Hand-over after Tuesday's visit.

The customer sells toys online under several house brands. They want a remote-controlled robot puppy that rolls about on its four feet, for children from three up. It should drive, turn, sit down, stretch and do push-ups, with sounds and lit eyes, and react to a clap or a call. Head and ears should be posable. Price is low to middle, and cost matters at every step. Volume is 100,000 a year.

Returns worry them most. Children twist the legs and shove such toys along the floor, and parents send back what stops working. Each dog also travels alone in a parcel and gets dropped.

What we agreed:
- Standing, ears and tail up: at most 290 mm long, 180 mm wide and 310 mm high, to suit their carton.
- At most 800 g.
- At least 0.25 m/s on a hard floor; thin rugs should not stop it.
- From standing to sitting, or back, within 1.5 s.
- 30 minutes of mixed play per charge. Their transport papers cover single lithium cells of 3.7 V, so stay with that.
- Charging by an ordinary USB-C lead, whose plug housing may be up to 12.35 x 6.5 mm.
- It must obey their existing 433 MHz handset.
- The tail and any small piece a child can grip must hold against a 70 N pull.
- The battery must be reachable only with a tool, and the fastener must stay with its cover.

We would make it ourselves, as toy moulders with hand assembly. The tool room wants moulds that open in one straight line; a side slide is acceptable only on a small tool. The line has powered screwdrivers and simple fixtures, so nothing should need adjusting.

**Design reasoning**

I start with the weight, because it sets the drives. I plan for 700 g, or 6.9 N. Sitting, stretching and push-ups need the front and rear legs to swing, but none of them needs a left leg to move apart from the right. The hard case is a pair of legs nearly level. If 60 % of the weight rests on that pair, 4.1 N at 0.10 m asks 0.41 N m at the axle. The second load is the child, who can put 20 N on a foot: 2 N m, far more than any cheap gear train should carry.

**Two axles, two wheels**

A motor in each leg would allow a real gait, but it means four leg gearboxes, and nobody asked for steps. I join each pair of legs by a steel cross shaft, a hexagon 5 mm across flats and 73 mm long, with one gearbox on it. The knees are rigid. Shoulder and hip use the same gearbox, turned round, so one set of tools serves both.

For rolling, I drive the two rear balls separately and steer by the difference in speed. Fixed rollers in front would be simpler, but they must scrub sideways in a turn. With 2.8 N on the front feet and a friction of 0.5, that is 1.4 N at 0.14 m, or 0.20 N m. The rear wheels at their rated 0.03 N m push 1.14 N each, 59 mm from the middle, which gives 0.13 N m. So the front feet get castors: a 12 mm roller with 5 mm of trail, standing about 10 mm out of the ball.

**Legs that hold a pose and survive a child**

Each axle has a 130-size motor, 9,000 rpm free and 4.4 mN m stalled. A single-start worm drives a 24-tooth wheel, and three spur stages follow: 28/10, 26/10 and 28/12, 408 to 1 in all. At an estimated 41 % efficiency the stall torque is 4.4 mN m x 408 x 0.41 = 0.74 N m. Leave out the 28/10 stage and it falls to 0.26 N m, too little for the level leg. At 0.41 N m the axle still turns at about 58 degrees a second, so the 45 degrees of a sit take 0.8 s. The motor can give 0.5 N m for seconds only.

The worm locks, so a pose costs no current. It also means that a forced leg would break teeth: 2 N m is 179 N on the output gear. I put a clutch inside that gear. An acetal ring with two lobes clicks through twelve notches in a nylon drum. About 30 N lifts a lobe; with 40-degree flanks and 10 degrees of friction that becomes 36 N sideways, and 2 x 36 N x 11.5 mm gives 0.8 N m. The angle sensor sits on the shaft after the clutch, so the controller still knows where the legs are after a child has moved them.

The second gear's ten-tooth pinion is the most stressed, so that gear is glass-filled nylon. The output gear, worm and case are plain nylon, and the other gears acetal. The three gears between worm and output gear turn on 2 mm steel pins.

The shaft's ends sit in acetal hubs, 19 mm across, which run in 19.3 mm seats formed by the two torso shells at their seam. Four dowels on each leg carry the torque into its hub. If one leg takes all 0.8 N m, each dowel sees 0.8 / (4 x 6.2 mm) = 32 N, about 5 MPa. Twisting one leg against the other bypasses the clutch: 2 N m puts 81 N on each, about 12 MPa, so dowels and hubs must be checked for it. The axles have 120 degrees of travel, with lugs on the hubs as end stops 5 degrees beyond.

There is one conflict: the rear tyres can reach the front legs. Axles further apart would cost length, so the controller keeps the hip angle under 42 degrees plus 0.85 times the shoulder angle. Sitting, at 45 and 5 degrees, is just inside. If a hand ignores the rule, the clutches slip.

**Wheels that can be pushed**

A small 030-size motor lies in each rear ball, with a worm and one spur stage, 24 x 32/10 = 77 to 1. At 110 rpm the 52.5 mm tyre runs at 0.30 m/s. This worm locks too, so a second, lighter clutch stands between spindle and wheel. It slips at 0.14 N m, over twice the 0.06 N m of the stalled motor.

**Shells, head and tail**

Torso, head and legs are ABS, mostly 1.8 to 2 mm thick, each split along one plane so that the mould opens straight. Screws go in from the belly, the back of the head and the inner sides of the legs. Only the two worms and the castor fork need a slide. Pieces are held by screws, by the shells that close round them, by press fits and a little glue: 78 screws, which is a lot of driver time, but nothing needs setting.

Head and ears are posed by hand. Motors there would add cost and three more drives to protect. Rubber rings give the friction, and the neck stops at 45 degrees each way.

The tail is soft rubber, to give way in a fall. A 2 mm steel pin crosses its neck inside the rump. The neck's weakest section is (6.0 - 1.7) x 7.5, less its rounded corners, or 30 mm2, so 70 N gives 2.3 MPa. The nose is held by a screw from behind that enters 4.7 mm.

**Supply and wires**

The cell is 600 mAh, 42 x 25 x 7 mm, in a belly bay. Thirty minutes allow 1.2 A on average. All motors at rated load take 2.5 A, so only mixed play can reach the target. Everything stalled takes 4.6 A, and 5.2 A for a moment on a full cell. The controller cuts a stalled motor after two seconds; the 5 A resettable fuse must be checked to hold that long when warm. The chest button is the on-off switch and cuts the supply without the controller's help.

The wheel motors' leads pass through windows in the hip hubs, 3.5 x 3.1 mm, just large enough for their plug, with slack loops for the swing. The charging lead has its own plug type, so it can't go into a motor's socket.

**Assembly and service**

The belly shell is the tray: panel, charging socket and main board first, then the front axle complete with its legs, then the rear one, then the button board and button. The back shell takes tail, collar and head as a unit. Its harness is plugged while it is held above the belly, and six screws close the torso. Cell and door come last. The owner opens only the door.

**Check against the brief**

- Length about 252 mm of 290, width about 163 mm of 180: met. Height about 276 mm of 310 with ears up and the head turned fully, its worst position: met.
- Mass 700 g by plan, against 800: not shown until the pieces are added up; to be weighed.
- Speed 0.30 m/s on a hard floor, against 0.25: met by calculation. Thin rugs: to be tested; the 12 mm rollers are the weak point. At the rated push of 2.3 N they climb a firm edge of only 1.3 mm, so larger ones must be drawn.
- Sit or rise in 0.8 s, against 1.5: met by calculation. Stretching and push-ups: 0.41 of 0.74 N m; the motors' heat in repeats must be worked out.
- 30 minutes at 3.7 V: not shown; the mean current of mixed play must be worked out, then tested; all four motors at rated load without a pause give about 14.
- USB-C: met. The socket's mouth is level with the belly panel, so a plug housing of 12.35 x 6.5 mm stays outside.
- Handset: a 433 MHz receiver is on the eye board; pairing to be tested.
- 70 N pull: the nose's 2.9 mm of full thread sees 3.3 MPa, but the soft tail will stretch, so its hardness must be fixed to keep the neck on its pin; tail, nose, ears, toe bands, tyres, castors and glued knee discs all to be tested.
- Battery behind one captive screw (2.3 mm thread, 1.9 mm hole): met.
- Forced legs and pushed wheels: clutches fitted, though not between the legs of a pair; life to be tested. Nylon changes with moisture. I expect the leg clutch to slip between 0.68 and 0.82 N m in room air, so a low one may click just before the motor stalls. A dry gear slips near 0.97, so gears must be conditioned before assembly.
- Parcel drops: to be tested.
- Sounds: met, with a speaker in the back of the head. Lit eyes: lamps behind the visor, whose black PC must still be specified to let light through.
- Claps and calls: heard, but it doesn't understand words.
- Cost: not costed; to be done before release.

design.py (build123d, millimetres) builds the pieces and their assembly, and ends with product, the parts list, where each made piece names the folder of its shop programs. Its other words: bodies: what moves as one, the first standing still; joins: how the copies of a body hold; joints: a tree, each at 0 in the pose drawn; stops: copies that meet at the end of a range; couples: gears, screws, belts and cables; followers: pushed along until they touch; rolls: how it runs on the floor; cables: drawn only; order: each copy with the way it comes from, and how far; show: about six seconds of the product at work; along: threaded on before the wire is fixed; yearly: how many are made in a year; spec: the ratings, loads, sizes and flows of such a product; drives: what moves each axis. Part 1 of 3:

FILE: design.py
"""Robot puppy: a wheeled toy dog with a geared shoulder axle, a geared hip axle, two driven rear balls and two front castors."""

import math
from functools import cache

from build123d import *


# ---------------------------------------------------------------- sizes
WALL, TORSO_WALL, CASE_WALL, DRAFT, CORE_DRAFT, PIN_DRAFT = 1.8, 2.0, 1.6, 1.5, 0.7, 0.55
PLAY, PRESS, FAR = 0.1, 0.09, 70  # play a side between mouldings; their grip on a knurled shaft; a length that passes through any shell
RUN, LEAD = 0.12, 0.3  # play across a greased journal; the chamfer at a bore's mouth
COVE, RIB_COVE = WALL / 2, 0.6  # the radius of inside corners: between walls, and at a rib's root
SHUT_OFF, LAND = 3.5, 0.6  # the lean where a mould's halves shut on each other; the flat that blunts a feather edge

# Screws: thread, pilot, clearance hole, well for the head, boss
SHELL_SCREW, SMALL_SCREW = (2.6, 2.05, 2.9, 5.4, 5.6), (2.3, 1.8, 2.6, 4.9, 5.0)
SHELL_SCREW_LENGTH, SMALL_SCREW_LENGTH, SMALL_PILOT = 8, 7, 6  # each enters its boss by two diameters or more
WHEEL_SCREW, DOOR_WAIST = (8, 5.2), (1.6, 2.2)  # the wheel's screw: length, washer head; the captive screw's waist: across, length
SPIGOT, SEAT, TUBE_WALL, DEEPEST_PILOT = 1.2, 3.0, 1.4, 17  # a boss enters the other shell by SPIGOT; the head bears SEAT from the seam
LIP = 1.3

# Stance
PITCH, HIP_X, SHOULDER_X = 2, 52, -48
REAR_Y, REAR_SPLAY, REAR_SWING, FRONT_Y = 47, 6, -7, 50.5
NECK_AT, NECK_LEAN, HEAD_TURN, HEAD_DROP, EAR_HANG = (-61.5, 0, 37.5), 14, -36, 3.3, -104
TAIL_AT, TAIL_RISE = (74.5, 0, 30), 50

# Torso: x, half width, height above and below the seam, fullness above and below
TORSO = tuple((x, -w, x, w, up, down, n, m, 0) for x, w, up, down, n, m in (
    (-91.5, 0, 0, 0, 2.5, 2.2), (-90, 12, 15.5, 9, 2.6, 2.2), (-84, 22.5, 27.5, 19.5, 2.8, 2.2), (-74.5, 31, 35, 29, 3, 2.3), (-60, 35.3, 40, 36.5, 3, 2.4),
    (-45, 35.3, 39.5, 40, 2.9, 2.5), (-30, 33.5, 35.5, 41.5, 2.6, 2.5), (-16, 31.5, 27, 42.5, 2.6, 2.5), (0, 30.5, 22.5, 42.5, 2.6, 2.6), (16, 31.5, 25.5, 42, 2.7, 2.6),
    (34, 34.3, 31, 40, 2.9, 2.6), (52, 35.5, 33.5, 36, 3, 2.6), (66, 33.5, 31, 29, 3, 2.6), (76, 26.5, 23, 20, 2.8, 2.5), (81, 15.5, 13, 11, 2.6, 2.4), (83, 0, 0, 0, 2.5, 2.4)))
FLANK, FLANK_WALL, AXLE_PADS = 37.5, 2.6, ((SHOULDER_X, 40), (HIP_X, 40))
SADDLE = ((-62, 36), (-48, 32), (-37, 29), (-26, 22.5), (-13, 10.5), (-1, 4.5), (12.5, 10.5), (25, 20.5), (38, 25.5), (52, 26.5), (64, 23), (73, 16), (80, 10), (90, 8))
SADDLE_STEP = 0.5
BACK_SHIELD = ((-45, 19), (-22, 19), (-10, 17), (-1, 0))
CHEST_SHIELD, CHEST_RISE = ((24, 15), (0, 16), (-6, 14), (-13, 6)), 0.8
TORSO_SCREWS = tuple((x, s * y) for x, y in ((-74.5, 12.5), (3, 25.5), (71, 19)) for s in (1, -1))
TORSO_LIPS = ((3, 5), (10, 15), (21, 24))
TAIL_PAD, TAIL_NECK, TAIL_DIMPLE = (19, 15), 7.5, (68.3, 34.3, 1.6)
TAIL_PIN, TAIL_PIN_AT, TAIL_TONGUE = 12, (TAIL_AT[0] - 0.7, 16), 5  # the pin across the tail's neck, and the neck's length beyond it
BUTTON_D, BUTTON_X, BUTTON_SEAT, BUTTON_TRAVEL = 17, -94.5, -88.3, 1.0
BUTTON_BOARD, BUTTON_BOARD_X = (26, 18), -80.7

# Belly
PANEL = ((-89, 0), (-88, 7.5), (-83.5, 14), (-72, 19.5), (-50, 22), (-20, 22), (5, 21.8), (30, 21), (48, 16), (55, 7), (56, 0))
PANEL_THICK = 1.5
PANEL_SCREWS, PANEL_SEAT = ((-54, 10), (-54, -10), (47, 9), (47, -9)), -28.2
BAY, BAY_ROOF, BAY_SLOT = (-45, 25, 13.3), -32.6, (-44.3, -29, -13, -7)  # the slot passes the lead's plug
DOOR, DOOR_TABS, DOOR_SCREW, DOOR_SEAT = (-35, 26.5, 16), (6, -6), (19.5, 0), -38.6
CELL, CELL_X = (42, 25, 7), -6.3  # lithium polymer 702540
CELL_PAD, CELL_PAD_ROOM = (30, 14, 1.5), 1.0  # foam, which lets the cell swell
CELL_PLUG, CELL_PLUG_X, CELL_WIRE = (14.8, 14, 5.7), -36.6, 1.1  # JST XH of five poles, wire to wire, mated; 24 AWG
SOCKET, SOCKET_AT, SOCKET_EARS = (6, 12, 5), (36.5, 0, -36), (9, 1.6)  # USB type C receptacle: body, and its two ears' reach and thickness
SOCKET_MOUTH = -41.7  # level with the panel's lowest point under a 12.35 x 6.5 overmould, which stops 0.45 short of it
BOARD, MAIN_BOARD, MAIN_BOARD_AT = 1.6, (60, 42), (1, 0, -28.4)
MAIN_BOARD_HOLES = ((-24, 17.6), (26.5, -17.6), (-24, -17.6), (26.5, 17.6))

# Collar and neck, measured down the neck's axis from the collar's top
COLLAR = ((33, -10.5), (32.4, -6), (30.4, -2), (27.3, 0))
DECK, NECK_D, NECK_BORE, NECK_END = -10.5, 24.3, 18, -16.8
KEEPER, KEEPER_SEAT, KEEPER_SCREWS, KEEPER_GROOVE = 2.5, 1.7, ((7.5, 17), (-7.5, 17)), 21.2
NECK_RING, NECK_RING_Z, NECK_SWING, NECK_LUG = (22, 1.5), -6.5, 45, 2

# Head: height, half width, reach behind and before the seam, fullness behind and before, narrowing of the muzzle
HEAD = tuple((z, -w, z, w, back, front, n, m, pinch) for z, w, back, front, n, m, pinch in (
    (4.4, 16, 15, 24, 2, 2, 0), (6.5, 23, 22.5, 35.5, 2, 2, 0.02), (10.5, 29, 29, 46, 2.1, 2.1, 0.06), (17.5, 34, 35, 57, 2.2, 2.2, 0.14), (27, 38, 40, 64.5, 2.2, 2.3, 0.22),
    (37, 40.3, 43.5, 67.5, 2.2, 2.3, 0.25), (48, 41, 45, 67, 2.2, 2.3, 0.3), (57, 40.8, 45, 62.5, 2.2, 2.25, 0.36), (63, 40, 44.5, 54, 2.2, 2.2, 0.3), (68.5, 38.8, 43, 45, 2.2, 2.25, 0.1),
    (76, 36.3, 40, 40, 2.2, 2.3, 0), (85, 30.5, 33, 33, 2.2, 2.2, 0), (92, 22.5, 24, 24, 2.1, 2.1, 0), (97, 11.5, 12, 12, 2, 2, 0), (98.5, 0, 0, 0, 2, 2, 0)))
HEAD_SCREWS = tuple((z, s * y) for z, y in ((83, 25), (16, 24)) for s in (1, -1))
HEAD_LIPS = ((7, 9), (21, 24))
WELL_SLOPE = 50  # the way in which the skin falls at the upper screws' wells; a land blunts their mouths there
NECK_SKIRT, NECK_DRUM = (29.5, 5.2, 9.5), 26
CHEEK_LINE = ((91.5, 22.7), (89.3, 25.2), (86.8, 27.4), (83.3, 29.5), (78, 31.1), (68, 32), (52, 32), (38, 31.5), (27, 30), (19.5, 27))  # it leaves a wall to the upper screw's well
GRILLE_LINE = ((12, 13), (26, 15), (44, 16.5), (58, 15.5), (66, 9), (68, 0))
GRILLE_SLOTS = (((36, 0), (63, 0)), ((37, 3.6), (62, 3.6)), ((40, 11), (43, 8), (54, 8), (57.5, 11)))
SLOT, LINE, SEAM = 1.4, (0.8, 0.4), (0.5, 0.3)
SPEAKER, SPEAKER_AT, SPEAKER_TAG, SPEAKER_SCREWS = (28, 5), (50, 0, 38.5), (10, 3, -5), ((50, 19), (50, -19))
CLAMP_THICK, CLAMP_SEAT, CLAMP_PRESS = 1.5, 32, 0.3  # the speaker's clamp
MICROPHONE, MICROPHONE_AT, BROW_SLOT, CROWN_HOLE = (6, 2.7), (87, 0, -23), (1.4, 9), 2.6
VISOR = ((68, 0), (67, 7), (62, 15), (55, 24), (50.5, 30), (51.5, 46), (70, 46), (78, 31), (81, 18), (82, 0))
VISOR_THICK, VISOR_SCREWS, VISOR_SEAT = 1.4, ((75.5, 8), (75.5, -8)), -31
EYES, EYE = ((67.5, 21), (67.5, -21)), (6.5, 6)
EYE_BOARD, EYE_BOARD_AT, EYE_SCREWS = (28, 54), (63, 0, -21), ((56, 23.5), (56, -23.5))
NOSE, NOSE_AT, NOSE_TILT, NOSE_WALL = (15, 23, 6.5), (54, 0, -60.7), 28, 2.3

# Ears
EAR_Z, EAR_RING, EAR_RING_FACE, EAR_SEAT, EAR_SEAT_LEAN = 58.5, 37, 44.8, 39, 8
EAR_TUBE, EAR_LUG, EAR_PIN, EAR_RUBBER, EAR_KEY, EAR_WASHER = 19, (2.4, 7), 6, (6, 1.5), (5, 1.2), (10.5, 2.8)
EAR = ((-13.8, 0), (-9.8, -9.8), (1, -13.5), (14, -13.2), (28, -11.6), (42.5, -8.5), (54, -2.8), (58.5, 5), (53.5, 13.8), (42.5, 17.4), (31, 19), (22, 18.3), (17.5, 14.5), (13.5, 11), (8, 11.5), (0, 13.6), (-9.8, 9.8))
EAR_DISH, EAR_RIM, EAR_THICK, EAR_BLADE = 380, 2.4, 4.6, (1.2, 3.8)
EAR_BAR, EAR_PEG = (14, 29, 6, 1.8), 22

# Legs: two points of the outline, height outside and inside the seam, fullness outside and inside
REAR = tuple((*row, 0) for row in (
    (-11, 25.5, -11, 25.5, 0, 0, 2.3, 3), (-22, 19.5, 1, 26, 7.5, 6, 2.3, 3.2), (-30, 8.5, 13, 20, 13.5, 9, 2.3, 3.6), (-32, -6, 21.5, 10, 17.5, 10.3, 2.3, 4), (-27, -20.5, 25.5, -4, 18.3, 10.5, 2.3, 4),
    (-15, -32, 26.5, -17, 17, 10.8, 2.4, 4), (-2, -40, 27, -27, 14.5, 11.3, 2.6, 3.6), (8.5, -44, 34.5, -33.5, 12.5, 11.8, 3, 3.4), (14, -48, 43.5, -39.5, 12, 12, 3.4, 3.4), (16, -53, 46, -50, 12, 12, 3.4, 3.4),
    (15.5, -59, 42.5, -62, 11.7, 11.7, 3.2, 3.2), (12, -66, 37.5, -74.5, 11.3, 11.3, 3, 3), (7, -75, 29, -87, 11, 11, 3, 3)))
FRONT = tuple((*row, 0) for row in (
    (2, 25, 2, 25, 0, 0, 2.5, 3), (-8, 22.5, 12, 22, 7, 7.5, 2.5, 3.2), (-15.5, 15, 19.5, 14, 11.5, 11, 2.6, 3.6), (-19.5, 4, 23, 4, 13.3, 12.8, 2.7, 4), (-20, -10, 23, -8, 13.5, 12.8, 2.7, 4),
    (-18.5, -22, 18, -20, 12.5, 11.8, 2.8, 3.6), (-17.5, -32, 10.5, -33, 11, 10.8, 3, 3.2), (-18.5, -42, 6, -46, 10.2, 10.2, 3, 3), (-22.5, -51, 1.5, -57.5, 10.2, 10.2, 3, 3), (-26, -58, -5, -69, 10.7, 10.7, 3, 3),
    (-31.5, -64.5, -15.5, -78.5, 10.3, 10.3, 3, 3), (-42, -74, -29, -88.5, 10.3, 10.3, 3, 3)))
LEGS = {"rear": REAR, "front": FRONT}
BALL_AT, KNEE_AT = {"rear": (3, -90), "front": (-52.5, -88)}, {"rear": (31, -46.5), "front": (-8.5, -44.5)}
HOOD_ARC = {"rear": (-4, 186), "front": (-38, 156)}
LEG_SCREWS = {"rear": ((-20, 2), (8, -24), (25, -65)), "front": ((3, 15.5), (-1, -21), (-20, -68), (-49, -88), (-71, -74))}
BALL, HOOD, HOOD_SIDE, HOOD_LIP, HOOD_LUG = 25, 28.5, 16.3, (20.3, 15.9), (29.8, 172)
TOE, TYRE, TYRE_SEAT, TYRE_WIDE, TYRE_STRETCH = 26, 25.8, 23.6, 5, 0.5  # the tyre as moulded
TYRE_FITTED = math.sqrt(TYRE**2 + TYRE_SEAT**2 - (TYRE_SEAT - TYRE_STRETCH) ** 2)  # stretched on its rim, at equal volume: 26.25
TYRE_ROOM, GAP = TYRE_FITTED + 0.75, TYRE_WIDE / 2 + 1.1  # in both shells; the wheel's plays take up 0.4 and 0.7 of it
KNEE, KNEE_FACE, KNEE_DISC, KNEE_RECESS = {"rear": 21.6, "front": 24}, {"rear": 13, "front": 12.3}, 16.6, 3
KNEE_PIP, KNEE_DIMPLE = 1.6, (3.2, 0.5)  # each disc is gated on a pip under its middle, which stands over a dimple in the knee
KNEE_LUGS, KNEE_LUG = (0, 62, 122, 186), (15.5, 5, 8)
THIGH_CHANNEL = ((-2.4, 23.5), (1, 14), (3, 6), (8, 4.8), (11.5, -2), (9.3, -7.8), (4.2, -10.2), (4.8, -21.5), (14.5, -35.5), (11.5, -41), (6, -45.5), (3, -42), (6.5, -39), (8, -35), (-0.2, -22), (-0.4, -7), (4.6, -6.7), (7.8, -2), (4.6, 2.5), (-1.6, 3), (-3.4, 14), (-6.7, 23.5))
THIGH_PLATE = ((-7.5, 30), (-4.2, 14), (-2.4, 2), (-1.2, -21.5), (-5, -26.5), (-14, -28), (-22, -23), (-27, -14), (-27.5, -8.5), (-25.5, -8), (-25, 3), (-21.5, 12), (-17, 17.5), (-22, 26))
THIGH_VENTS = (((15.5, 13.5), (19.5, 16.5)), ((19.5, 6.5), (24, 8.5)))
KNEE_GUARD = ((30, -26), (25, -31), (29, -35.5), (38, -36.5), (43, -42), (50, -38))
SHOULDER_PLATES = ((1.4, ((12, 28), (9.5, 21.5), (6.5, 15.5), (-1, 10.3), (-12, 7.7), (-13.5, 2.5), (-24, 3), (-24, 28))),
                   (0.7, ((18, 22), (13.5, 17.5), (8, 10.3), (-1, 5.5), (-10, 4.3), (-12, -2.4), (-25, -1.2), (-25, 29), (13, 29))))
ARM_PLATE = ((-9, 2.5), (-10.4, -0.3), (-3.7, -5.5), (1, -13), (3.5, -21.7), (11, -24), (22, -25), (28, 0), (19.5, 21), (14, 16), (8.5, 9), (-1, 4.3))
SHOULDER_VENTS = (((14, 6.5), (25, 14)), ((16.5, -1), (27, 6)))
ARM_VENT, VENT = ((-16.5, -13), (-16, -20)), 2.6
SHIN_PANEL = {"rear": ((30.5, -58), (25.8, -68), (28.6, -69.5), (25, -76), (19.5, -70), (25.5, -57.5)), "front": ((-12, -57), (-18, -64.5), (-20.5, -75.5), (-28, -80), (-22, -84), (-16.5, -77), (-14, -66), (-7.5, -57.5))}
TOE_LINES, TOE_START, TOE_ARC = (3.5, 8), 110, (158, 214)
TOE_PLATE = ({"rear": 144, "front": 103}, 10.5, 0.4)  # on each hood: the angle at which it starts, half its width, its rise

# Hubs and cross shafts
HUB_D, HUB_FLANGE, HUB_START, HUB_FLATS, HUB_KEY, HUB_SCREW = 19, 23, 19, 16.6, 1.0, 5.9
HUB_WIRE, HUB_WINDOW = 6.05, (3.5, 3.1)  # the windows pass the wheel motor's JST SH plug, 3.0 x 2.8
LEG_FACE, SHAFT_HEX, SHAFT_LENGTH, SHAFT_END = 38.2, 5, 73, 4.2  # the shaft's ends are chamfered to SHAFT_END across
HUB_DOWEL, HUB_DOWEL_RADIUS = 2.9, 6.2  # four on each leg, which carry its torque into the hub
HUB_SLOT = (3.3, 3.0)  # the dowels stand in radial slots, so that leg and hub may shrink unlike

# Both axles turn through 120 degrees, back and forward from the standing pose. The dog sits on its rear shins with its hips 45 and its shoulders 5 forward.
# The controller keeps the hips under 42 + 0.85 x the shoulders' angle, so that the tyres stay clear of the front legs.
# A lug on each hub meets a rib of the back shell 5 degrees past either end, when a hand forces the clutch.
LEG_RANGES, OVERRUN = {"front": [-50, 70], "rear": [-74, 46]}, 5
STOP_LUG = (15.5, 35, 2.8)  # reach, half its angle, thickness

# Leg gearbox: module, teeth of the pinion, teeth of the wheel, direction from the wheel to the pinion
# With all plays taken up the contact ratio is 1.15 or more; the output gear's nylon teeth bear 32 MPa as the clutch slips
# The second gear's pinion takes 34 N and 52 MPa at 0.5 N m with shocks, too much for plain nylon: it is glass-filled, and runs greased on acetal
STAGES = ((0.8, 12, 28, -25), (0.7, 10, 26, 87), (0.6, 10, 28, 34))
WORM_MODULE, WORM_WHEEL, WORM_D, WORM_LENGTH, SHIFT, BACKLASH = 0.5, 24, 5, 9, 0.3, 0.14
WORM_HUB = (3.7, 2.1)  # across; its end's distance from the motor's face
PIN, GEAR_BORE, PIN_LENGTH, CASE_DEEP, SLEEVE = 2, 2.1, 26, 12.1, 8.8
FIRST_GEAR, SECOND_GEAR, THIRD_GEAR, OUTPUT_GEAR = (-1.5, 1.5, 7, 11.7), (3.2, 8.6, 11.7), (-4.2, 3.5, 8.2), (-11.7, -5.9, -4.7, 2.9)
DRUM, CLUTCH_RING, CLUTCH_ARM, CLUTCH_NOTCHES = (11.3, 13.2), (9.1, 10.6), 3, 12
CLUTCH_BITE, CLUTCH_FLANK, CLUTCH_CREST = 0.5, 40, 1  # about 30 N lifts a lobe over a crest once the nylon drum has swollen in room air: the clutch slips at 0.8 N m
CASE = ((-14.3, -6), (-6, -14.5), (9, -17.7), (22, -17.7), (24.5, -21.7), (41, -21.7), (41, 17.3), (29, 19.4), (19, 19.4), (-6, 14.5), (-14.3, 6))
CASE_SCREWS, CASE_FOOT = ((-18.3, 0), (0, -20), (44.9, 10), (8, 21.3)), (14.5, -13, 17.6)
CASE_LUG, CASE_SPIGOT = 2.8, (3.8, 0.9)  # the lid's lugs, and the tapered spigots that locate them
MOTOR, MOTOR_FACE = (20, 15, 25, 2, 9.5), 3.5  # 130 can: across, flats, length, shaft, its length
POT = (15, 5, 8)

# Wheel drive, about the rear ball's centre
WHEEL_TEETH, WHEEL_PLANE, WHEEL_MOTOR, WHEEL_MOTOR_FACE = 32, -4, (15.5, 12, 18.6, 1.5, 10), -0.6  # 030 can
WHEEL_DECK, SPINDLE, WHEEL_PIN, IDLER_GEAR = (20.4, 6.2), (7, 17.3, 19.6), (-12, 20), (-1.5, 1.5, 5, 9.8)
SPINDLE_HEX, DECK_TUBE = 5.5, 9.8
DECK_SCREWS, DECK_SEAT = ((17.5, 0), (-17.5, 0), (0, 17.5)), -9

# Wheel clutch: 7 N lifts a lobe out of its notch, so it slips at 0.14 N m, over twice the motor's stall; the teeth then bear 16 MPa
SLIP_RING, SLIP_FACES, SLIP_BAR, SLIP_DRUM, SLIP_NOTCHES = (14.1, 15), (9.5, 13.5), 1.6, (15.3, 16.9), 18
SLIP_BITE, SLIP_FLANK, SLIP_CREST = 0.35, 25, 1.2
SLIP_SKIRT, SLIP_NOSE = (10.7, 13.2), (4.2, 20.8, 22.6)  # inside and outside; across, foot, top; the wheel rides on both

# Castor, down from the front ball's centre
ROLLER, TRAIL, CASTOR_HOLE = (12, 5), 5, 22
# A side force at the roller turns the fork with 5 mm of lever against 1.5 of friction in its two journals; the weight stands on the stem's point
STEM, STEM_TIP, CASTOR_SEAT, CASTOR_RIB = 3.8, 2.6, (4.4, 5.9), (14.8, 16.5)

# ---------------------------------------------------------------- small solids


def tan(degrees):
    return math.tan(math.radians(degrees))


def polar(radius, degrees, centre=(0, 0)):
    return (centre[0] + radius * math.cos(math.radians(degrees)), centre[1] + radius * math.sin(math.radians(degrees)))


def mirrored(points):
    """A half outline followed by its mirror image across the first axis."""
    return (*points, *((a, -b) for a, b in points[::-1] if b))


def peg(at, z0, z1, d, draft=0.0):
    """A round post, d across at z0, that widens by the draft toward z1."""
    base, high = Plane((*at[:2], z0), x_dir=(1, 0, 0), z_dir=(0, 0, z1 - z0)), abs(z1 - z0)
    return Solid.make_cone(d / 2, d / 2 + high * tan(draft), high, base) if draft else Solid.make_cylinder(d / 2, high, base)


def rod(start, way, d, length):
    """A cylinder that lies in the seam's plane, its own seam out of the way of either shell."""
    return Solid.make_cylinder(d / 2, length, Plane(start, x_dir=Vector(way).cross(Vector(0, 0, 1)), z_dir=way))


def brick(x0, x1, y0, y1, z0, z1, draft=0.0):
    """A block with these sides at z0 that widens by the draft toward z1."""
    (x0, x1), (y0, y1) = sorted((x0, x1)), sorted((y0, y1))
    if not draft:
        return Solid.make_box(x1 - x0, y1 - y0, abs(z1 - z0), Plane((x0, y0, min(z0, z1))))
    return taper(((x0, y0), (x1, y0), (x1, y1), (x0, y1)), z0, z1, draft)


def shifted(points, by, closed=True):
    """The points moved square to their line: outward, on an outline that runs anticlockwise."""
    out, count = [], len(points)
    for k, point in enumerate(points):
        ways = [(Vector(points[(i + 1) % count]) - Vector(points[i % count])).normalized() for i in (k - 1, k) if closed or 0 <= i < count - 1]
        mean = (ways[0] + ways[-1]).normalized()
        out.append((point[0] + by * mean.Y / mean.dot(ways[0]), point[1] - by * mean.X / mean.dot(ways[0])))
    return tuple(out)


def outline(points, z=0.0, smooth=False, corner=0.0):
    spots = [Vector(*p, z) for p in points]
    if smooth:
        return Face(Wire([Edge.make_spline(spots, periodic=True)]))
    face = Face(Wire.make_polygon(spots))
    return face.fillet_2d(corner, face.vertices()) if corner else face


def prism(points, z0, z1, smooth=False, corner=0.0):
    return Solid.extrude(outline(points, z0, smooth, corner), (0, 0, z1 - z0))


def taper(points, z0, z1, draft, corner=0.0):
    """A prism on an anticlockwise outline that widens by the draft toward z1."""
    grow = abs(z1 - z0) * tan(draft)
    ends = outline(points, z0, corner=corner), outline(shifted(points, grow), z1, corner=corner and corner + grow)
    return Solid.make_loft([end.outer_wire() for end in ends], ruled=True)


def stroke(points, wide, z0, z1, smooth=False, draft=0.0):
    """A strip of that width along a line."""
    if draft:
        return taper((*shifted(points, wide / 2, closed=False), *shifted(points, -wide / 2, closed=False)[::-1]), z0, z1, draft)
    left, right = ([Vector(*p, z0) for p in shifted(points, s * wide / 2, closed=False)] for s in (1, -1))
    rim = Wire([Edge.make_spline(left), Edge.make_line(left[-1], right[-1]), Edge.make_spline(right[::-1]), Edge.make_line(right[0], left[0])]) if smooth else Wire.make_polygon(left + right[::-1])
    return Solid.extrude(Face(rim), (0, 0, z1 - z0))


def turned(points):
    """A solid of revolution about Z, from (radius, z) points."""
    return Solid.revolve(Face(Wire.make_polygon([(r, 0, z) for r, z in points])), 360, Axis.Z)


def dome(radius, side):
    return Solid.make_sphere(radius, angle1=min(0, 90 * side), angle2=max(0, 90 * side))


def sector(arc, inset, side):
    """A wedge about Z between two angles, with draft on its flat faces."""
    first, last = arc
    fan = [polar(FAR, first + (last - first) * k / 4) for k in range(5)]
    return taper(shifted(((0, 0), *fan), -inset), 0, side * HOOD, -DRAFT)


def hexagon(flats, z0, z1, draft=0.0):
    corners = [polar(flats / math.sqrt(3), 60 * k) for k in range(6)]
    return taper(corners, z0, z1, draft) if draft else prism(corners, z0, z1)


def lead_in(at, mouth, inward, d, deep=LEAD):
    """The chamfer at the mouth of a bore."""
    return peg(at, mouth + inward * (deep + 0.2), mouth - inward * 0.1, d - 0.4, 45)


def height(solid, at, side):
    """How far from the seam a shell's surface lies over a point."""
    return max(side * p.Z for p, _ in solid.find_intersection_points(Axis((*at[:2], 0), (0, 0, side))))


def corners(sketch, *points):
    """The corners of a sketch that lie at these points."""
    return [min(sketch.vertices(), key=lambda v: math.dist((v.X, v.Y), point)) for point in points]


def coved(room, ribs):
    """The room less the ribs that stand in it, with their roots rounded."""
    for rib in ribs:
        left = one(room.cut(rib))
        room = left.fillet(RIB_COVE, [edge for edge in new_edges(room, rib, combined=left) if abs(edge.center().Z) > PLAY])
    return room


def one(shape):
    """The body that an operation leaves, without the crumbs it cuts off."""
    return max(shape.solids(), key=lambda s: s.volume)


# ---------------------------------------------------------------- sculpted skins


def blend(rows, count):
    """Rows at even steps on smooth curves through the given ones; a row without height is a rounded tip."""
    steps = [max(math.dist(a[0:2], b[0:2]), math.dist(a[2:4], b[2:4]), *(math.hypot(math.dist(a[0:2], b[0:2]) / 2 + math.dist(a[2:4], b[2:4]) / 2, a[i] - b[i]) for i in (4, 5))) for a, b in zip(rows, rows[1:])]
    rates = [[(v - u) / h for u, v in zip(a, b)] for a, b, h in zip(rows, rows[1:], steps)]
    slopes = [[(p * k + q * h) / (h + k) for p, q in zip(a, b)] for a, b, h, k in zip(rates, rates[1:], steps, steps[1:])]

    def tip(row, rate):
        x, y = (rate[0] - rate[2]) / 2, (rate[1] - rate[3]) / 2
        return rate if row[4] else [x, y, -x, -y, rate[4], rate[5], 0, 0, 0]

    slopes = [tip(rows[0], rates[0]), *slopes, tip(rows[-1], rates[-1])]
    first, last, out = 1.5 * (not rows[0][4]), sum(steps) - 1.5 * (not rows[-1][4]), []
    for i in range(count):
        s, k = first + (last - first) * i / (count - 1), 0
        while k < len(steps) - 1 and s > steps[k]:
            s, k = s - steps[k], k + 1
        t, h = s / steps[k], steps[k]
        out.append([(1 + 2 * t) * (1 - t) ** 2 * a + t * (1 - t) ** 2 * h * p + t * t * (3 - 2 * t) * b + t * t * (t - 1) * h * q for a, b, p, q in zip(rows[k], rows[k + 1], slopes[k], slopes[k + 1])])
    return out


def arch(row, side, count=16):
    """Points of one row's section on one side of the seam; it leans in from the seam, for draft."""
    ax, ay, bx, by = row[:4]
    high, full, half = row[4 + (side < 0)], row[6 + (side < 0)], math.hypot(bx - ax, by - ay) / 2
    lean, pinch, points = 2 * tan(DRAFT) * high / half, row[8] * (side < 0), []
    for k in range(count + 1):
        c, s = -math.cos(math.pi * k / count), math.sin(math.pi * k / count) * (0 < k < count)
        r = (abs(c) ** full + s**full) ** (-1 / full)
        up = r * s
        u = r * c * (1 - lean * up) * (1 - pinch * up * up * (3 - 2 * up))
        points.append(Vector((ax + bx + u * (bx - ax)) / 2, (ay + by + u * (by - ay)) / 2, side * high * up))
    return points


@cache
def net(rows, side):
    """The points of a skin, and the outward direction at each."""
    grid = [arch(row, side) for row in blend(rows, 26)]
    last, top = len(grid) - 1, len(grid[0]) - 1

    def normal(i, k):
        j = 1 if i == 0 else -1
        along = grid[i + 1][k] - grid[i - 1][k] if 0 < i < last else (grid[i + j][k] * 4 - grid[i][k] * 3 - grid[i + 2 * j][k]) * j
        across = grid[i][k + 1] - grid[i][k - 1] if 0 < k < top else Vector(0, 0, -side if k else side)
        return along.cross(across).normalized()

    way = math.copysign(1, normal(last // 2, top // 2).Z * side)
    return grid, [[normal(i, k) * way for k in range(top + 1)] for i in range(last + 1)]


@cache
def skin(rows, side, depth=0.0):
    """The solid between the seam and the surface that lies so deep under the skin."""
    grid, normals = net(rows, side)
    wires = []
    for i, (line, ways) in enumerate(zip(grid, normals)):
        points = [p - n * depth for p, n in zip(line, ways)]
        if i in (0, len(grid) - 1):
            square = (points[-1] - points[0]).cross(Vector(0, 0, 1)).normalized()
            points = [p - square * (p - points[0]).dot(square) for p in points]
        wires.append(Wire([Edge.make_spline(points, parameters=list(range(len(points)))), Edge.make_line(points[-1], points[0])]))
    return Solid.make_loft(wires)


def raised(rows, side, points, by, corner=0.0):
    """A plate that stands on a skin."""
    return skin(rows, side, -by) & prism(points, -side, side * FAR, corner=corner)


def sunk(rows, side, cutters, by):
    """What the cutters take from a skin, down to that depth."""
    return [cutter - skin(rows, side, by) for cutter in cutters]


def lips(rows, spans, z1, groove=False):
    """Lengths of the lip that stands on one shell's rim, or of the rebate that takes it in the other."""
    grid, normals = net(rows, 1)
    depth, wide, out = (1.74, 1.6, []) if groove else (1.39, 0.76, [])
    for first, last in spans:
        for k in (0, -1):
            line = [grid[i][k] - normals[i][k] * depth for i in range(first, last + 1)]
            for end, near in ((0, 1), (-1, -2)) if groove else ():
                line[end] += (line[end] - line[near]).normalized() * 0.6
            out.append(stroke([(p.X, p.Y) for p in line], wide, -math.copysign(0.5, z1), z1, smooth=True))
    return out


# A screwed seam: a well and its tube in one shell, a boss with a spigot in the other


def wells(spots, side, depth=0.0, seat=SEAT, screw=SHELL_SCREW):
    """The wells for screw heads; with a depth, what surrounds them so far into the plastic."""
    return [peg(at, side * (seat - depth), side * FAR, screw[3] + 2 * min(depth, TUBE_WALL), CORE_DRAFT) for at in spots]


def tubes(spots, side):
    return [peg(at, -side, side * FAR, SHELL_SCREW[3] + 2 * TUBE_WALL, CORE_DRAFT) for at in spots]


def sockets(spots, side):
    return [turned(((0, -side), (SHELL_SCREW[4] / 2 + PLAY + 0.25, -side), (SHELL_SCREW[4] / 2 + PLAY, side * SPIGOT), (SHELL_SCREW[2] / 2, side * SPIGOT), (SHELL_SCREW[2] / 2, side * (SEAT + 1)), (0, side * (SEAT + 1)))).moved(Pos(*at)) for at in spots]


def bosses(spots, z0, z1, screw=SHELL_SCREW):
    return [peg(at, z0, z1, screw[4], CORE_DRAFT) for at in spots]


def spigots(spots, side):
    return [peg(at, side * 0.5, -side * SPIGOT, SHELL_SCREW[4] - 2 * PLAY) for at in spots]


def pilot(at, mouth, floor, screw=SMALL_SCREW):
    return peg(at, mouth, floor, screw[1] + PLAY, -PIN_DRAFT)


def pilots(spots, side, room, start=-SPIGOT, screw=SHELL_SCREW):
    """Pilot holes, cored down to the wall's level."""
    return [pilot(at, side * (start - 0.2), side * min(height(room, at, side) - 0.4, start + DEEPEST_PILOT), screw) for at in spots]


# ---------------------------------------------------------------- torso

NECK = Pos(*NECK_AT) * Rot(0, -NECK_LEAN, 0)
TAIL = Pos(*TAIL_AT) * Rot(0, 90 - TAIL_RISE, 0)
GEARBOXES = {"front": Plane((SHOULDER_X, 0, 0), x_dir=(1, 0, 0), z_dir=(0, -1, 0)).location, "rear": Plane((HIP_X, 0, 0), x_dir=(-1, 0, 0), z_dir=(0, 1, 0)).location}
CASE_FEET = tuple(tuple((place * Pos(CASE_FOOT[0], 0, s * CASE_FOOT[2])).position)[:2] for place in GEARBOXES.values() for s in (1, -1))
BOARD_SCREWS = tuple((MAIN_BOARD_AT[0] + x, y) for x, y in MAIN_BOARD_HOLES)
SOCKET_SCREWS, SOCKET_SEAT = tuple((SOCKET_AT[0], s * SOCKET_EARS[0]) for s in (1, -1)), SOCKET_AT[2] + SOCKET[2]
COLLAR_BOSSES = tuple((x, s * y) for x, y in KEEPER_SCREWS for s in (1, -1))


def rectangle(x0, x1, half):
    return ((x0, -half), (x1, -half), (x1, half), (x0, half))


def axle_pads(side, depth):
    """The round pads that the legs lie against."""
    flank = FLANK - depth * FLANK_WALL / TORSO_WALL
    slab = brick(-2 * FAR, 2 * FAR, -flank, flank, 0, side * FAR, -CORE_DRAFT)
    return [peg((0, 0), FLANK, FLANK - 19, d - 2 * depth, 2).moved(Plane((x, 0, 0), x_dir=(1, 0, 0), z_dir=(0, s, 0)).location * Pos(0, 0, 0.1)) & slab for x, d in AXLE_PADS for s in (1, -1)]


def tail_pad(depth):
    long, wide = TAIL_PAD[0] * math.sin(math.radians(TAIL_RISE)) / 2 - depth, TAIL_PAD[1] / 2 - depth
    block = taper(rectangle(TAIL_AT[0] - long - 1, TAIL_AT[0] + long - 1, wide), TAIL_AT[2] + 9, 1, 1.5, corner=5.5 - depth)
    return block - brick(-FAR, FAR, -FAR, FAR, -depth, FAR).moved(TAIL)


def torso_openings():
    """The bores that the two shells form between them: four for the hubs, one for the button."""
    hubs = [rod((x, s * (FLANK - 6), 0), (0, s, 0), HUB_D + 3 * PLAY, FAR) for x, _ in AXLE_PADS for s in (1, -1)]
    return [*hubs, rod((BUTTON_SEAT + 3, 0, 0), (-1, 0, 0), BUTTON_D + 3.2, 3) + rod((BUTTON_SEAT + 1, 0, 0), (-1, 0, 0), BUTTON_D + 4 * PLAY, FAR)]


def battery_bay(depth):
    return taper(rectangle(BAY[0] - depth, BAY[1] + depth, BAY[2] + depth), BAY_ROOF + depth, -FAR, 1, corner=1.5 + depth)


def torso_body(side, depth, surface=None):
    """The torso on one side of its seam, so deep under its skin."""
    with BuildPart() as body:
        add(surface or skin(TORSO, side, depth))
        if side > 0:
            add(brick(-FAR, COLLAR[0][0] + 4, -FAR, FAR, DECK - depth, FAR).moved(NECK), mode=Mode.SUBTRACT)
            if depth == TORSO_WALL:
                fillet(body.faces().filter_by(Plane(NECK))[0].edges(), 2 * COVE)
        add(axle_pads(side, depth))
        if side > 0:
            add(tail_pad(depth))
        else:
            add([battery_bay(0.8 * depth), *wells(PANEL_SCREWS, side, 0.9 * depth, WALL - PANEL_SEAT)], mode=Mode.SUBTRACT)
    return body.part


def chest_outline(play):
    return prism(shifted(mirrored(CHEST_SHIELD), play), 12, FAR).moved(Plane((-FAR, 0, 0), x_dir=(0, 0, 1), z_dir=(-1, 0, 0)).location)


def chest_shield(side):
    return skin(TORSO, side, -CHEST_RISE) & chest_outline(0)


def board_guides(side):
    """Two posts in each shell, and the slots in them that hold the button's board."""
    half, x0, x1 = BUTTON_BOARD[0] / 2, BUTTON_BOARD_X - BOARD - PLAY, BUTTON_BOARD_X + PLAY
    posts = [brick(x0 - 1.3, x1 + 4.2, s * (half - 1.5), s * (half + 1.5), -side, side * FAR, CORE_DRAFT) for s in (1, -1)]
    return posts, brick(x0, x1, -half - PLAY, half + PLAY, side * (BUTTON_BOARD[1] / 2 + PLAY), -side * 0.01, CORE_DRAFT)


def stop_ribs():
    """Ribs behind the flanks, whose ends the hubs' lugs meet."""
    ribs, (reach, half, thick) = [], STOP_LUG
    for (x, _), (back, forward), lead in zip(AXLE_PADS, LEG_RANGES.values(), (0, -REAR_SWING)):
        for e, swing in ((-1, forward + lead), (1, -back - lead)):
            rise = swing + OVERRUN + half - 90
            end = brick(-FAR, FAR, -FAR, FAR, 0, -FAR).moved(Pos(x, 0, 0) * Rot(0, -e * rise, 0))
            near, far = (x + e * polar(r, rise)[0] for r in (HUB_FLANGE / 2 + 0.6, reach + 0.2))
            ribs += [brick(near, far, s * (FLANK - FLANK_WALL - thick - 0.6), s * FLANK, -1, FAR, CORE_DRAFT) - end for s in (1, -1)]
    return ribs


def tail_ribs():
    """Two ribs beside the tail's neck; its pin lies in their notches, against a stop on the left."""
    (x, z), half, r = TAIL_PIN_AT, TAIL_PIN / 2 + PLAY, (PIN + PLAY) / 2
    notch = rod((x, -half, z - PLAY / 2), (0, 1, 0), 2 * r, FAR) + brick(x - r, x + r, -half, FAR, z - PLAY / 2, 0, DRAFT)
    ribs = [brick(x - 6.5, x + 10, s * (TAIL_NECK / 2 + 4 * PLAY), s * half, z - 1.5, FAR, CORE_DRAFT) for s in (1, -1)]
    return [rib - notch for rib in (*ribs, brick(x - 2.2, x + 2.2, 0.5 - half, -half - 1.1, z - 1.5, FAR, CORE_DRAFT))]


def make_back_shell():
    above = Face(Wire([Edge.make_spline([(x, FAR, z) for x, z in SADDLE]), *Wire.make_polygon([(SADDLE[-1][0], FAR, SADDLE[-1][1]), (SADDLE[-1][0], FAR, FAR), (SADDLE[0][0], FAR, FAR), (SADDLE[0][0], FAR, SADDLE[0][1])], close=False).edges()]))
    with BuildPart() as surface:
        add(skin(TORSO, 1))
        add(sunk(TORSO, 1, [Solid.extrude(above, (0, -2 * FAR, 0))], SADDLE_STEP), mode=Mode.SUBTRACT)
        add([raised(TORSO, 1, mirrored(BACK_SHIELD), SADDLE_STEP, corner=2), chest_shield(1)])
    room, (posts, slots) = torso_body(1, TORSO_WALL), board_guides(1)
    under_collar = [(NECK * Pos(*at, DECK - TORSO_WALL / 2)).position for at in ((0, 0), *COLLAR_BOSSES)]
    with BuildPart() as shell:
        add(torso_body(1, 0, surface.part))
        add(room.cut(*bosses(TORSO_SCREWS, -1, FAR), *posts, *stop_ribs(), *tail_ribs()), mode=Mode.SUBTRACT)
        add([*spigots(TORSO_SCREWS, 1), *lips(TORSO, TORSO_LIPS, -LIP)])
        add([*torso_openings(), slots, *pilots(TORSO_SCREWS, 1, room)], mode=Mode.SUBTRACT)
        # the neck and the collar's bosses pass through the deck
        add([peg(tuple(at), at.Z - 5, at.Z + 5, SMALL_SCREW[4] + 0.9 if k else NECK_D + 1.4) for k, at in enumerate(under_collar)], mode=Mode.SUBTRACT)
        add([tail_neck(PLAY, 8), peg((TAIL_DIMPLE[0], 0), TAIL_DIMPLE[1], FAR, TAIL_DIMPLE[2], DRAFT)], mode=Mode.SUBTRACT)
    return shell.part


def tail_neck(play, reach):
    """The rectangular hole in the rump, upright so that it draws from the mould, and the tail's neck in it."""
    x, long, wide = TAIL_PIN_AT[0], TAIL_NECK * 0.4 + play, TAIL_NECK / 2 + play
    return prism(rectangle(x - long, x + long, wide), TAIL_AT[2] - reach, TAIL_AT[2] + reach, corner=1.5)


def usb_mouth(play, z0, z1):
    """USB type C: the receptacle's shell is 8.9 x 3.2."""
    return prism(rectangle(SOCKET_AT[0] - 1.6 - play, SOCKET_AT[0] + 1.6 + play, 4.45 + play), z0, z1, corner=1.5 + play)


def make_belly_shell():
    room, (posts, slots) = torso_body(-1, TORSO_WALL), board_guides(-1)
    x, _, z = SOCKET_AT
    stands = [*bosses(CASE_FEET, CASE_FOOT[1] - 2, -FAR), *bosses(BOARD_SCREWS, MAIN_BOARD_AT[2], -FAR, SMALL_SCREW), peg(DOOR_SCREW, BAY_ROOF + 2.8, -FAR, SMALL_SCREW[4])]
    stands += [*bosses(SOCKET_SCREWS, SOCKET_SEAT, -FAR, SMALL_SCREW)]
    stands += [brick(a - 2, a + 2, b, math.copysign(BAY[2] + 1, b), BAY_ROOF + 1.4, -FAR, CORE_DRAFT) for a, b in BOARD_SCREWS if a < BAY[1]]
    cradle = brick(x - SOCKET[0] / 2 - 1.4, x + SOCKET[0] / 2 + 1.4, -SOCKET[1] / 2 - 1.4, SOCKET[1] / 2 + 1.4, z + 3, -FAR, CORE_DRAFT)
    cell_end = CELL[0] / 2 + 2 * PLAY
    with BuildPart() as shell:
        add(torso_body(-1, 0, skin(TORSO, -1) + chest_shield(-1)))
        add(room.cut(*tubes(TORSO_SCREWS, -1), *posts, *stands, cradle), mode=Mode.SUBTRACT)
        # the door's boss and the cell's stops hang from the bay's roof
        add([peg(DOOR_SCREW, DOOR_SEAT + 1.6, BAY_ROOF + 0.5, SMALL_SCREW[4], 1), *(brick(CELL_X + e * cell_end, CELL_X + e * (cell_end + 1.2), s * 7.5, s * (BAY[2] + 0.5), BAY_ROOF - 3, BAY_ROOF + 0.5) for s in (1, -1) for e in (1, -1))])
        add([*wells(TORSO_SCREWS, -1), *torso_openings(), slots], mode=Mode.SUBTRACT)
        add([*sockets(TORSO_SCREWS, -1), *lips(TORSO, TORSO_LIPS, -LIP - 2 * PLAY, groove=True)], mode=Mode.SUBTRACT)
        add([*(pilot(at, CASE_FOOT[1] - 1, CASE_FOOT[1] - DEEPEST_PILOT, SHELL_SCREW) for at in CASE_FEET), *(pilot(at, MAIN_BOARD_AT[2] + 1, MAIN_BOARD_AT[2] - SMALL_PILOT) for at in BOARD_SCREWS)], mode=Mode.SUBTRACT)
        add([pilot(DOOR_SCREW, DOOR_SEAT, BAY_ROOF + 1.6), brick(*BAY_SLOT, BAY_ROOF - 1, BAY_ROOF + 3, CORE_DRAFT), *(peg(at, PANEL_SEAT + 1, PANEL_SEAT - 3, SMALL_SCREW[2]) for at in PANEL_SCREWS)], mode=Mode.SUBTRACT)
        pocket = brick(x - SOCKET[0] / 2 - PLAY, x + SOCKET[0] / 2 + PLAY, -SOCKET[1] / 2 - PLAY, SOCKET[1] / 2 + PLAY, z - 2 * PLAY, SOCKET_SEAT + 1, CORE_DRAFT)
        add([pocket, usb_mouth(2 * PLAY, z + 1, -FAR), *(pilot(at, SOCKET_SEAT + 1, SOCKET_SEAT - SMALL_PILOT) for at in SOCKET_SCREWS)], mode=Mode.SUBTRACT)
    return shell.part


@cache
def belly_layer():
    """The layer over the belly from which the dark panel and its door are cut."""
    return (skin(TORSO, -1, -PLAY - PANEL_THICK) & prism(mirrored(PANEL), -2, -FAR, smooth=True)) - skin(TORSO, -1, -PLAY)


def make_belly_panel():
    with BuildPart() as panel:
        add(belly_layer())
        add([peg(at, PANEL_SEAT - WALL, -FAR, SMALL_SCREW[4], CORE_DRAFT) & skin(TORSO, -1, -PANEL_THICK / 2) for at in PANEL_SCREWS])
        add(pilots(PANEL_SCREWS, -1, skin(TORSO, -1), WALL - PANEL_SEAT, SMALL_SCREW), mode=Mode.SUBTRACT)
        add([chest_outline(2 * PLAY), prism(rectangle(*DOOR), -20, -FAR, corner=3), usb_mouth(3 * PLAY, -20, -FAR), *(peg(at, -10, -FAR, 6.2) for at in TORSO_SCREWS[:2])], mode=Mode.SUBTRACT)
    return panel.part


def door_tabs():
    under = -height(skin(TORSO, -1), (DOOR[0] - 2, abs(DOOR_TABS[0]) + 2.5), -1)
    return [brick(DOOR[0] - 2, DOOR[0] + 3, y - 2.5, y + 2.5, under, under + 1.4) for y in DOOR_TABS], under


def make_battery_door():
    (tabs, under), gap, floor = door_tabs(), 3 * PLAY, BAY_ROOF - CELL[2] - CELL_PAD_ROOM
    inside = skin(TORSO, -1, -PANEL_THICK / 2)
    with BuildPart() as door:
        add(belly_layer() & prism(rectangle(DOOR[0] + gap, DOOR[1] - gap, DOOR[2] - gap), -20, -FAR, corner=3))
        # the tabs' roots, two ribs under the cell's pad and the screw's cup
        roots = [brick(DOOR[0] + gap - PLAY, DOOR[0] + 3, y - 2.5, y + 2.5, under + 0.7, -FAR) for y in DOOR_TABS]
        ribs = [brick(CELL_X - 17, CELL_X + 17, y - 0.7, y + 0.7, floor, -FAR) for y in DOOR_TABS]
        add([*(part & inside for part in (*roots, *ribs, *wells([DOOR_SCREW], -1, 1.6, -DOOR_SEAT, SMALL_SCREW))), *tabs])
        # the screw cuts its way through this hole once; its waist then turns freely there, and its thread keeps it in the door
        add([*wells([DOOR_SCREW], -1, 0, -DOOR_SEAT, SMALL_SCREW), peg(DOOR_SCREW, DOOR_SEAT - 1, DOOR_SEAT + 3, SMALL_SCREW[1] + PLAY)], mode=Mode.SUBTRACT)
    return door.part


# Long-travel tactile switch, 5 high: side, body, plunger across, plunger as fitted. The button takes up 0.3 of its 1.3 of travel, so it neither rattles nor closes it.
SWITCH = (6, 3.1, 3.5, 1.6)


def make_chest_button():
    """Z points out of the chest; the flange's outer face is at 0."""
    r, face, stem = BUTTON_D / 2, BUTTON_SEAT - BUTTON_X, BUTTON_BOARD_X - BOARD - SWITCH[1] - SWITCH[3] - BUTTON_SEAT
    with BuildPart() as button:
        with BuildSketch(Plane.XZ):
            with BuildLine():
                Polyline((r - 1.2, face - 0.9), (r - 0.2, face - 1.6), (r, 0), (r + 1.3, 0), (r + 1.3, -1.2), (r - 1.5, -1.2), (r - 1.7, face - 2.6), (1.7, face - 1.9), (1.5, -stem), (0, -stem), (0, face))
                TangentArc((0, face), (r - 1.2, face - 0.9), tangent=(1, 0))
            make_face()
        revolve(axis=Axis.Z)
    return button.part


def make_collar():
    bore, top = NECK_D / 2 + 0.15, -1.4
    with BuildPart() as collar:
        with BuildSketch(Plane.XZ) as section:
            with BuildLine():
                inner = [(COLLAR[0][0] - WALL, DECK), (COLLAR[1][0] - WALL, COLLAR[1][1] - 0.4), (COLLAR[2][0] - 1.6, top - WALL)]
                Spline(*COLLAR)
                Polyline(COLLAR[-1], (NECK_DRUM + 0.6, 0), (NECK_DRUM + 0.4, top), (bore + 0.8, top), (bore + 0.04, top - 1.6), (bore, NECK_RING_Z), (bore + 0.05, DECK), (bore + 1.5, DECK), (bore + 1.7, top - WALL), inner[-1])
                Spline(*inner)
                Line(inner[0], COLLAR[0])
            make_face()
            fillet(corners(section, inner[-1]), 3 * COVE)
            fillet(corners(section, (bore + 1.7, top - WALL)), COVE)
            fillet(corners(section, (NECK_DRUM + 0.4, top)), LEAD)
        revolve(axis=Axis.Z)
        add(bosses(COLLAR_BOSSES, DECK - TORSO_WALL, top - 1, SMALL_SCREW))
        add([pilot(at, DECK - 3, top - WALL) for at in COLLAR_BOSSES], mode=Mode.SUBTRACT)
    return collar.part


def make_neck_keeper():
    """Half a plate in the neck's groove; the lugs in that groove turn in its two reliefs and stop at their ends."""
    (x, y), apex = KEEPER_SCREWS[0], (0, (NECK_LUG / 2 + 0.02) / math.cos(math.radians(NECK_SWING)))
    with BuildPart() as keeper:
        with BuildSketch() as plan:
            Polygon((-14.5, 0.3), (14.5, 0.3), (14.5, 6), (x + 2.8, y + 3.6), (-x - 2.8, y + 3.6), (-14.5, 6), align=None)
            fillet([v for v in plan.vertices() if v.Y > 1], 2)
            Circle(NECK_D / 2 + 3 * PLAY, mode=Mode.SUBTRACT)
            Polygon(apex, polar(12.5, NECK_SWING, apex), (0, 15), polar(12.5, 180 - NECK_SWING, apex), align=None)
            Circle(KEEPER_GROOVE / 2 + 2 * PLAY, mode=Mode.SUBTRACT)
            with Locations(*KEEPER_SCREWS):
                Circle(SMALL_SCREW[2] / 2, mode=Mode.SUBTRACT)
        extrude(amount=-KEEPER)
        add([peg(at, -KEEPER_SEAT, -KEEPER, SMALL_SCREW[3], DRAFT) for at in KEEPER_SCREWS], mode=Mode.SUBTRACT)
    return keeper.part

# Tail, along its axis from the rump: its two edges and half thickness
TAIL_BLADE = tuple((*row, 0) for row in ((17, -8.3, 17, 2.5, 4.6, 4.6, 2.4, 2.4), (26, -10.6, 26, 3.7, 5.4, 5.4, 2.4, 2.4), (37, -12, 38, 4.5, 6, 6, 2.4, 2.4), (46, -10.8, 47.5, 5.8, 5.8, 5.8, 2.3, 2.3), (52, -6.5, 53.5, 4.6, 4, 4, 2.2, 2.2), (55.5, -1, 55.5, -1, 0, 0, 2, 2)))
TAIL_ROOT, TAIL_STEM, TAIL_KNUCKLE = (11.6, 7.5), 9, ((16.5, 5), (28, 5.5), (28.5, 0), (24, -3), (23, -11.5), (16, -10.5))
TAIL_COLLAR = (6.5, 13.6, 2.5)  # from the rump, across, long
TAIL_SIDE = Plane((0, 0, 0), x_dir=(0, 0, 1), z_dir=(0, -1, 0)).location


def make_tail():
    """X runs up the tail and Z across the dog."""
    own = (TAIL * TAIL_SIDE).inverse()
    knuckle = ((15, -10.6, 15, 5, 5.8, 5.8, 2.8, 2.8, 0), (22, -11.6, 22, 5.3, 6.4, 6.4, 2.8, 2.8, 0), (30, -12.6, 30, 5.6, 6.8, 6.8, 2.8, 2.8, 0))
    with BuildPart() as tail:
        for side in (1, -1):
            add(skin(TAIL_BLADE, side))
            add(skin(knuckle, side) & prism([(x, y + math.copysign(2, y) * (abs(y) > 4)) for x, y in TAIL_KNUCKLE], -FAR, FAR))
        add([rod((0, 0, 0), (1, 0, 0), *TAIL_ROOT), Solid.make_cylinder(TAIL_STEM / 2, 20, Plane((2, -0.8, 0), x_dir=(0, 1, 0), z_dir=(1, -0.06, 0)))])
        add(rod((TAIL_COLLAR[0], -0.6, 0), (1, 0, 0), *TAIL_COLLAR[1:]))
        # the neck through the rump, chamfered at its end, and the hole that grips its pin
        x, z = TAIL_PIN_AT
        neck = tail_neck(0, TAIL_AT[2] - z + TAIL_TONGUE)
        add(neck.chamfer(0.8, None, neck.faces().sort_by(Axis.Z)[0].edges()).moved(own) & brick(-FAR, 1, -FAR, FAR, -FAR, FAR))
        add(rod((x, -FAR, z), (0, 1, 0), PIN - 0.3, 2 * FAR).moved(own), mode=Mode.SUBTRACT)
    return tail.part


# ---------------------------------------------------------------- head: X is up, Y to the dog's left, Z backward

HEAD_FRAME = Pos(0, 0, -HEAD_DROP) * Plane((0, 0, 0), x_dir=(0, 0, 1), z_dir=(1, 0, 0)).location
UPRIGHT = Plane((0, 0, 0), x_dir=(0, 1, 0), z_dir=(1, 0, 0)).location
EAR_RINGS = {s: Plane((EAR_Z, s * EAR_RING_FACE, 0), x_dir=(1, 0, 0), z_dir=(0, s, 0)).location for s in (1, -1)}
RING_SEAT = Pos(0, 0, EAR_SEAT - EAR_RING_FACE) * Rot(0, EAR_SEAT_LEAN, 0)
NOSE_SEAT = Pos(*NOSE_AT) * Rot(0, 180 - NOSE_TILT, 0)
RING_PLATE, LUG_FACE, LUG_THICK = 2.0, -WALL - 0.25, 1.6


def neck(depth):
    """The drum under the head and the spigot that turns in the collar; at the wall's depth, the way for the wires."""
    r, (skirt, low, high), end = NECK_D / 2, NECK_SKIRT, NECK_END + HEAD_DROP
    if depth:
        bore = NECK_BORE / 2 + (WALL - depth) / 4
        return turned(((0, end - 2), (bore, end - 2), (bore, 2.2 + depth), (NECK_DRUM - depth, 3.4 + depth), (NECK_DRUM - depth, low + 0.9 * depth), (skirt - depth, low + 1.2 * depth), (skirt - depth, high), (skirt - 5, high + 4), (0, high + 4))).moved(UPRIGHT)
    keeper, ring, root = DECK - TORSO_WALL + HEAD_DROP, NECK_RING_Z + HEAD_DROP, NECK_RING[0] / 2
    lugs = brick(-NECK_LUG / 2, NECK_LUG / 2, -r + 0.15, r - 0.15, keeper - KEEPER - 0.6, keeper + 0.5)
    return (lugs + turned(((0, end), (r - 0.5, end), (r, end + 0.5), (r, keeper - KEEPER - 0.35), (KEEPER_GROOVE / 2, keeper - KEEPER - 0.2), (KEEPER_GROOVE / 2, keeper), (r, keeper), (r, ring - 1.1), (root, ring - 1), (root, ring + 1), (r, ring + 1.1),
                   (r, 2.2), (NECK_DRUM, 3.4), (NECK_DRUM, low - 0.3), (skirt - 0.6, low), (skirt, low + 0.8), (skirt - 0.3, high), (skirt - 4, high + 4), (0, high + 4)))).moved(UPRIGHT)


def ear_bores():
    return [rod((EAR_Z, s * (EAR_SEAT - 8), 0), (0, s, 0), EAR_TUBE + 3 * PLAY, FAR) for s in (1, -1)]


def crown_hole():
    return rod((HEAD[-1][0] - 4, 0, 0), (1, 0, 0), CROWN_HOLE, FAR)


def head_body(side, depth, surface=None):
    """The head on one side of its seam, so deep under its skin."""
    half = brick(NECK_END + HEAD_DROP - 1, 2 * FAR, -FAR, FAR, 0, side * 2 * FAR, -SHUT_OFF)
    with BuildPart() as body:
        add(surface or skin(HEAD, side, depth))
        if depth:
            add(brick(0, HEAD[0][0] + depth, -FAR, FAR, -side, side * FAR, 1), mode=Mode.SUBTRACT)
        add(neck(depth) & half)
        for s, ring in EAR_RINGS.items():
            add(peg((0, 0), 0, -9, EAR_RING - 2 - 2 * depth, 8).moved(ring * RING_SEAT * Pos(0, 0, 1)) & peg((0, 0), 5, -15, EAR_RING - 1.6 - 2 * depth).moved(ring) & half)
            add(brick(-FAR, FAR, -FAR, FAR, -depth, FAR).moved(ring * RING_SEAT * Rot(s * side * CORE_DRAFT, 0, 0)), mode=Mode.SUBTRACT)
        if side < 0:
            add(brick(-FAR, FAR, -FAR, FAR, -depth * NOSE_WALL / WALL, FAR).moved(NOSE_SEAT) & nose_pocket(depth), mode=Mode.SUBTRACT)
            add(wells(VISOR_SCREWS, side, 0.9 * depth, WALL - VISOR_SEAT), mode=Mode.SUBTRACT)
    return body.part


def oval(at, a, b, z0, z1):
    return Solid.extrude(Face(Wire([Edge.make_ellipse(a, b, Plane((*at[:2], z0)))])), (0, 0, z1 - z0))


def nose_pocket(depth):
    return oval(NOSE_AT, NOSE[0] / 2 * math.cos(math.radians(NOSE_TILT)) + 0.4 + depth, NOSE[1] / 2 + 0.2 + depth, -40, -FAR - 10)


def cheek_line(s):
    """A fine ledge that is open away from the seam, so that the cavity draws from the steep skin."""
    section, levels = ((-SEAM[0], 0), (2, 0), (2, 9), (-SEAM[0] - 0.2, 9)), [height(skin(HEAD, 1), at, 1) for at in CHEEK_LINE]
    rails = [[(a, s * b, z + up) for (a, b), z in zip(shifted(CHEEK_LINE, out, closed=False), levels)] for out, up in section]
    return Solid.make_loft([Wire.make_polygon(corners) for corners in zip(*rails)])


def well_lands():
    """A narrow land round the low end of each upper well's oval mouth, where it leaves the steep skin."""
    (x, y), r, long = HEAD_SCREWS[0], SHELL_SCREW[3] / 2, 8
    floor = height(skin(HEAD, 1), polar(r + PLAY + LAND, WELL_SLOPE, (x, y)), 1)
    return [oval((0, 0), long, r - PLAY, 0, 2 * r).moved(Plane((x, s * y, floor + long), x_dir=(0, 0, 1), z_dir=(*polar(1, s * WELL_SLOPE), 0)).location) for s in (1, -1)]


def make_head_back():
    room, (x, _, z), r = head_body(1, WALL), SPEAKER_AT, SPEAKER[0] / 2
    line = stroke(mirrored(GRILLE_LINE), LINE[0], 5, FAR, smooth=True)
    slots = [stroke([(a, s * b) for a, b in slot], SLOT, z + 7, z - 3, draft=CORE_DRAFT) for slot in GRILLE_SLOTS for s in ((1, -1) if slot[0][1] else (1,))]
    # the speaker's ring and ledge
    ring = peg((x, 0), z - 2.5, FAR, 2 * r + 2.8, CORE_DRAFT) - turned(((0, z - 3), (r + 0.2, z - 3), (r + PLAY, z), (r - 1, z), (r - 1.4, FAR + 1), (0, FAR + 1))).moved(Pos(x, 0))
    with BuildPart() as shell:
        add(head_body(1, 0, skin(HEAD, 1).cut(*sunk(HEAD, 1, [line], LINE[1]), cheek_line(1), cheek_line(-1))))
        add(room.cut(*tubes(HEAD_SCREWS, 1), ring, *bosses(SPEAKER_SCREWS, CLAMP_SEAT, FAR, SMALL_SCREW)), mode=Mode.SUBTRACT)
        add([*wells(HEAD_SCREWS, 1), *ear_bores(), crown_hole(), *slots], mode=Mode.SUBTRACT)
        add(well_lands(), mode=Mode.SUBTRACT)
        add([*sockets(HEAD_SCREWS, 1), *lips(HEAD, HEAD_LIPS, LIP + 2 * PLAY, groove=True), *pilots(SPEAKER_SCREWS, 1, room, CLAMP_SEAT, SMALL_SCREW)], mode=Mode.SUBTRACT)
    return shell.part


def face_windows():
    """The eyes behind the visor, and the microphone's slot in the brow."""
    x, _, z = MICROPHONE_AT
    return [*(oval(at, *EYE, -25, -FAR) for at in EYES), taper(rectangle(x - BROW_SLOT[0] / 2, x + BROW_SLOT[0] / 2, BROW_SLOT[1] / 2), z - 12, z + 4, CORE_DRAFT)]


def nose_hole():
    at = (NOSE_SEAT * Pos(0, 0, -NOSE_WALL / 2)).position
    return oval(tuple(at), SMALL_SCREW[2] / 2 + 0.5, SMALL_SCREW[2] / 2, at.Z + 3, at.Z - 3)
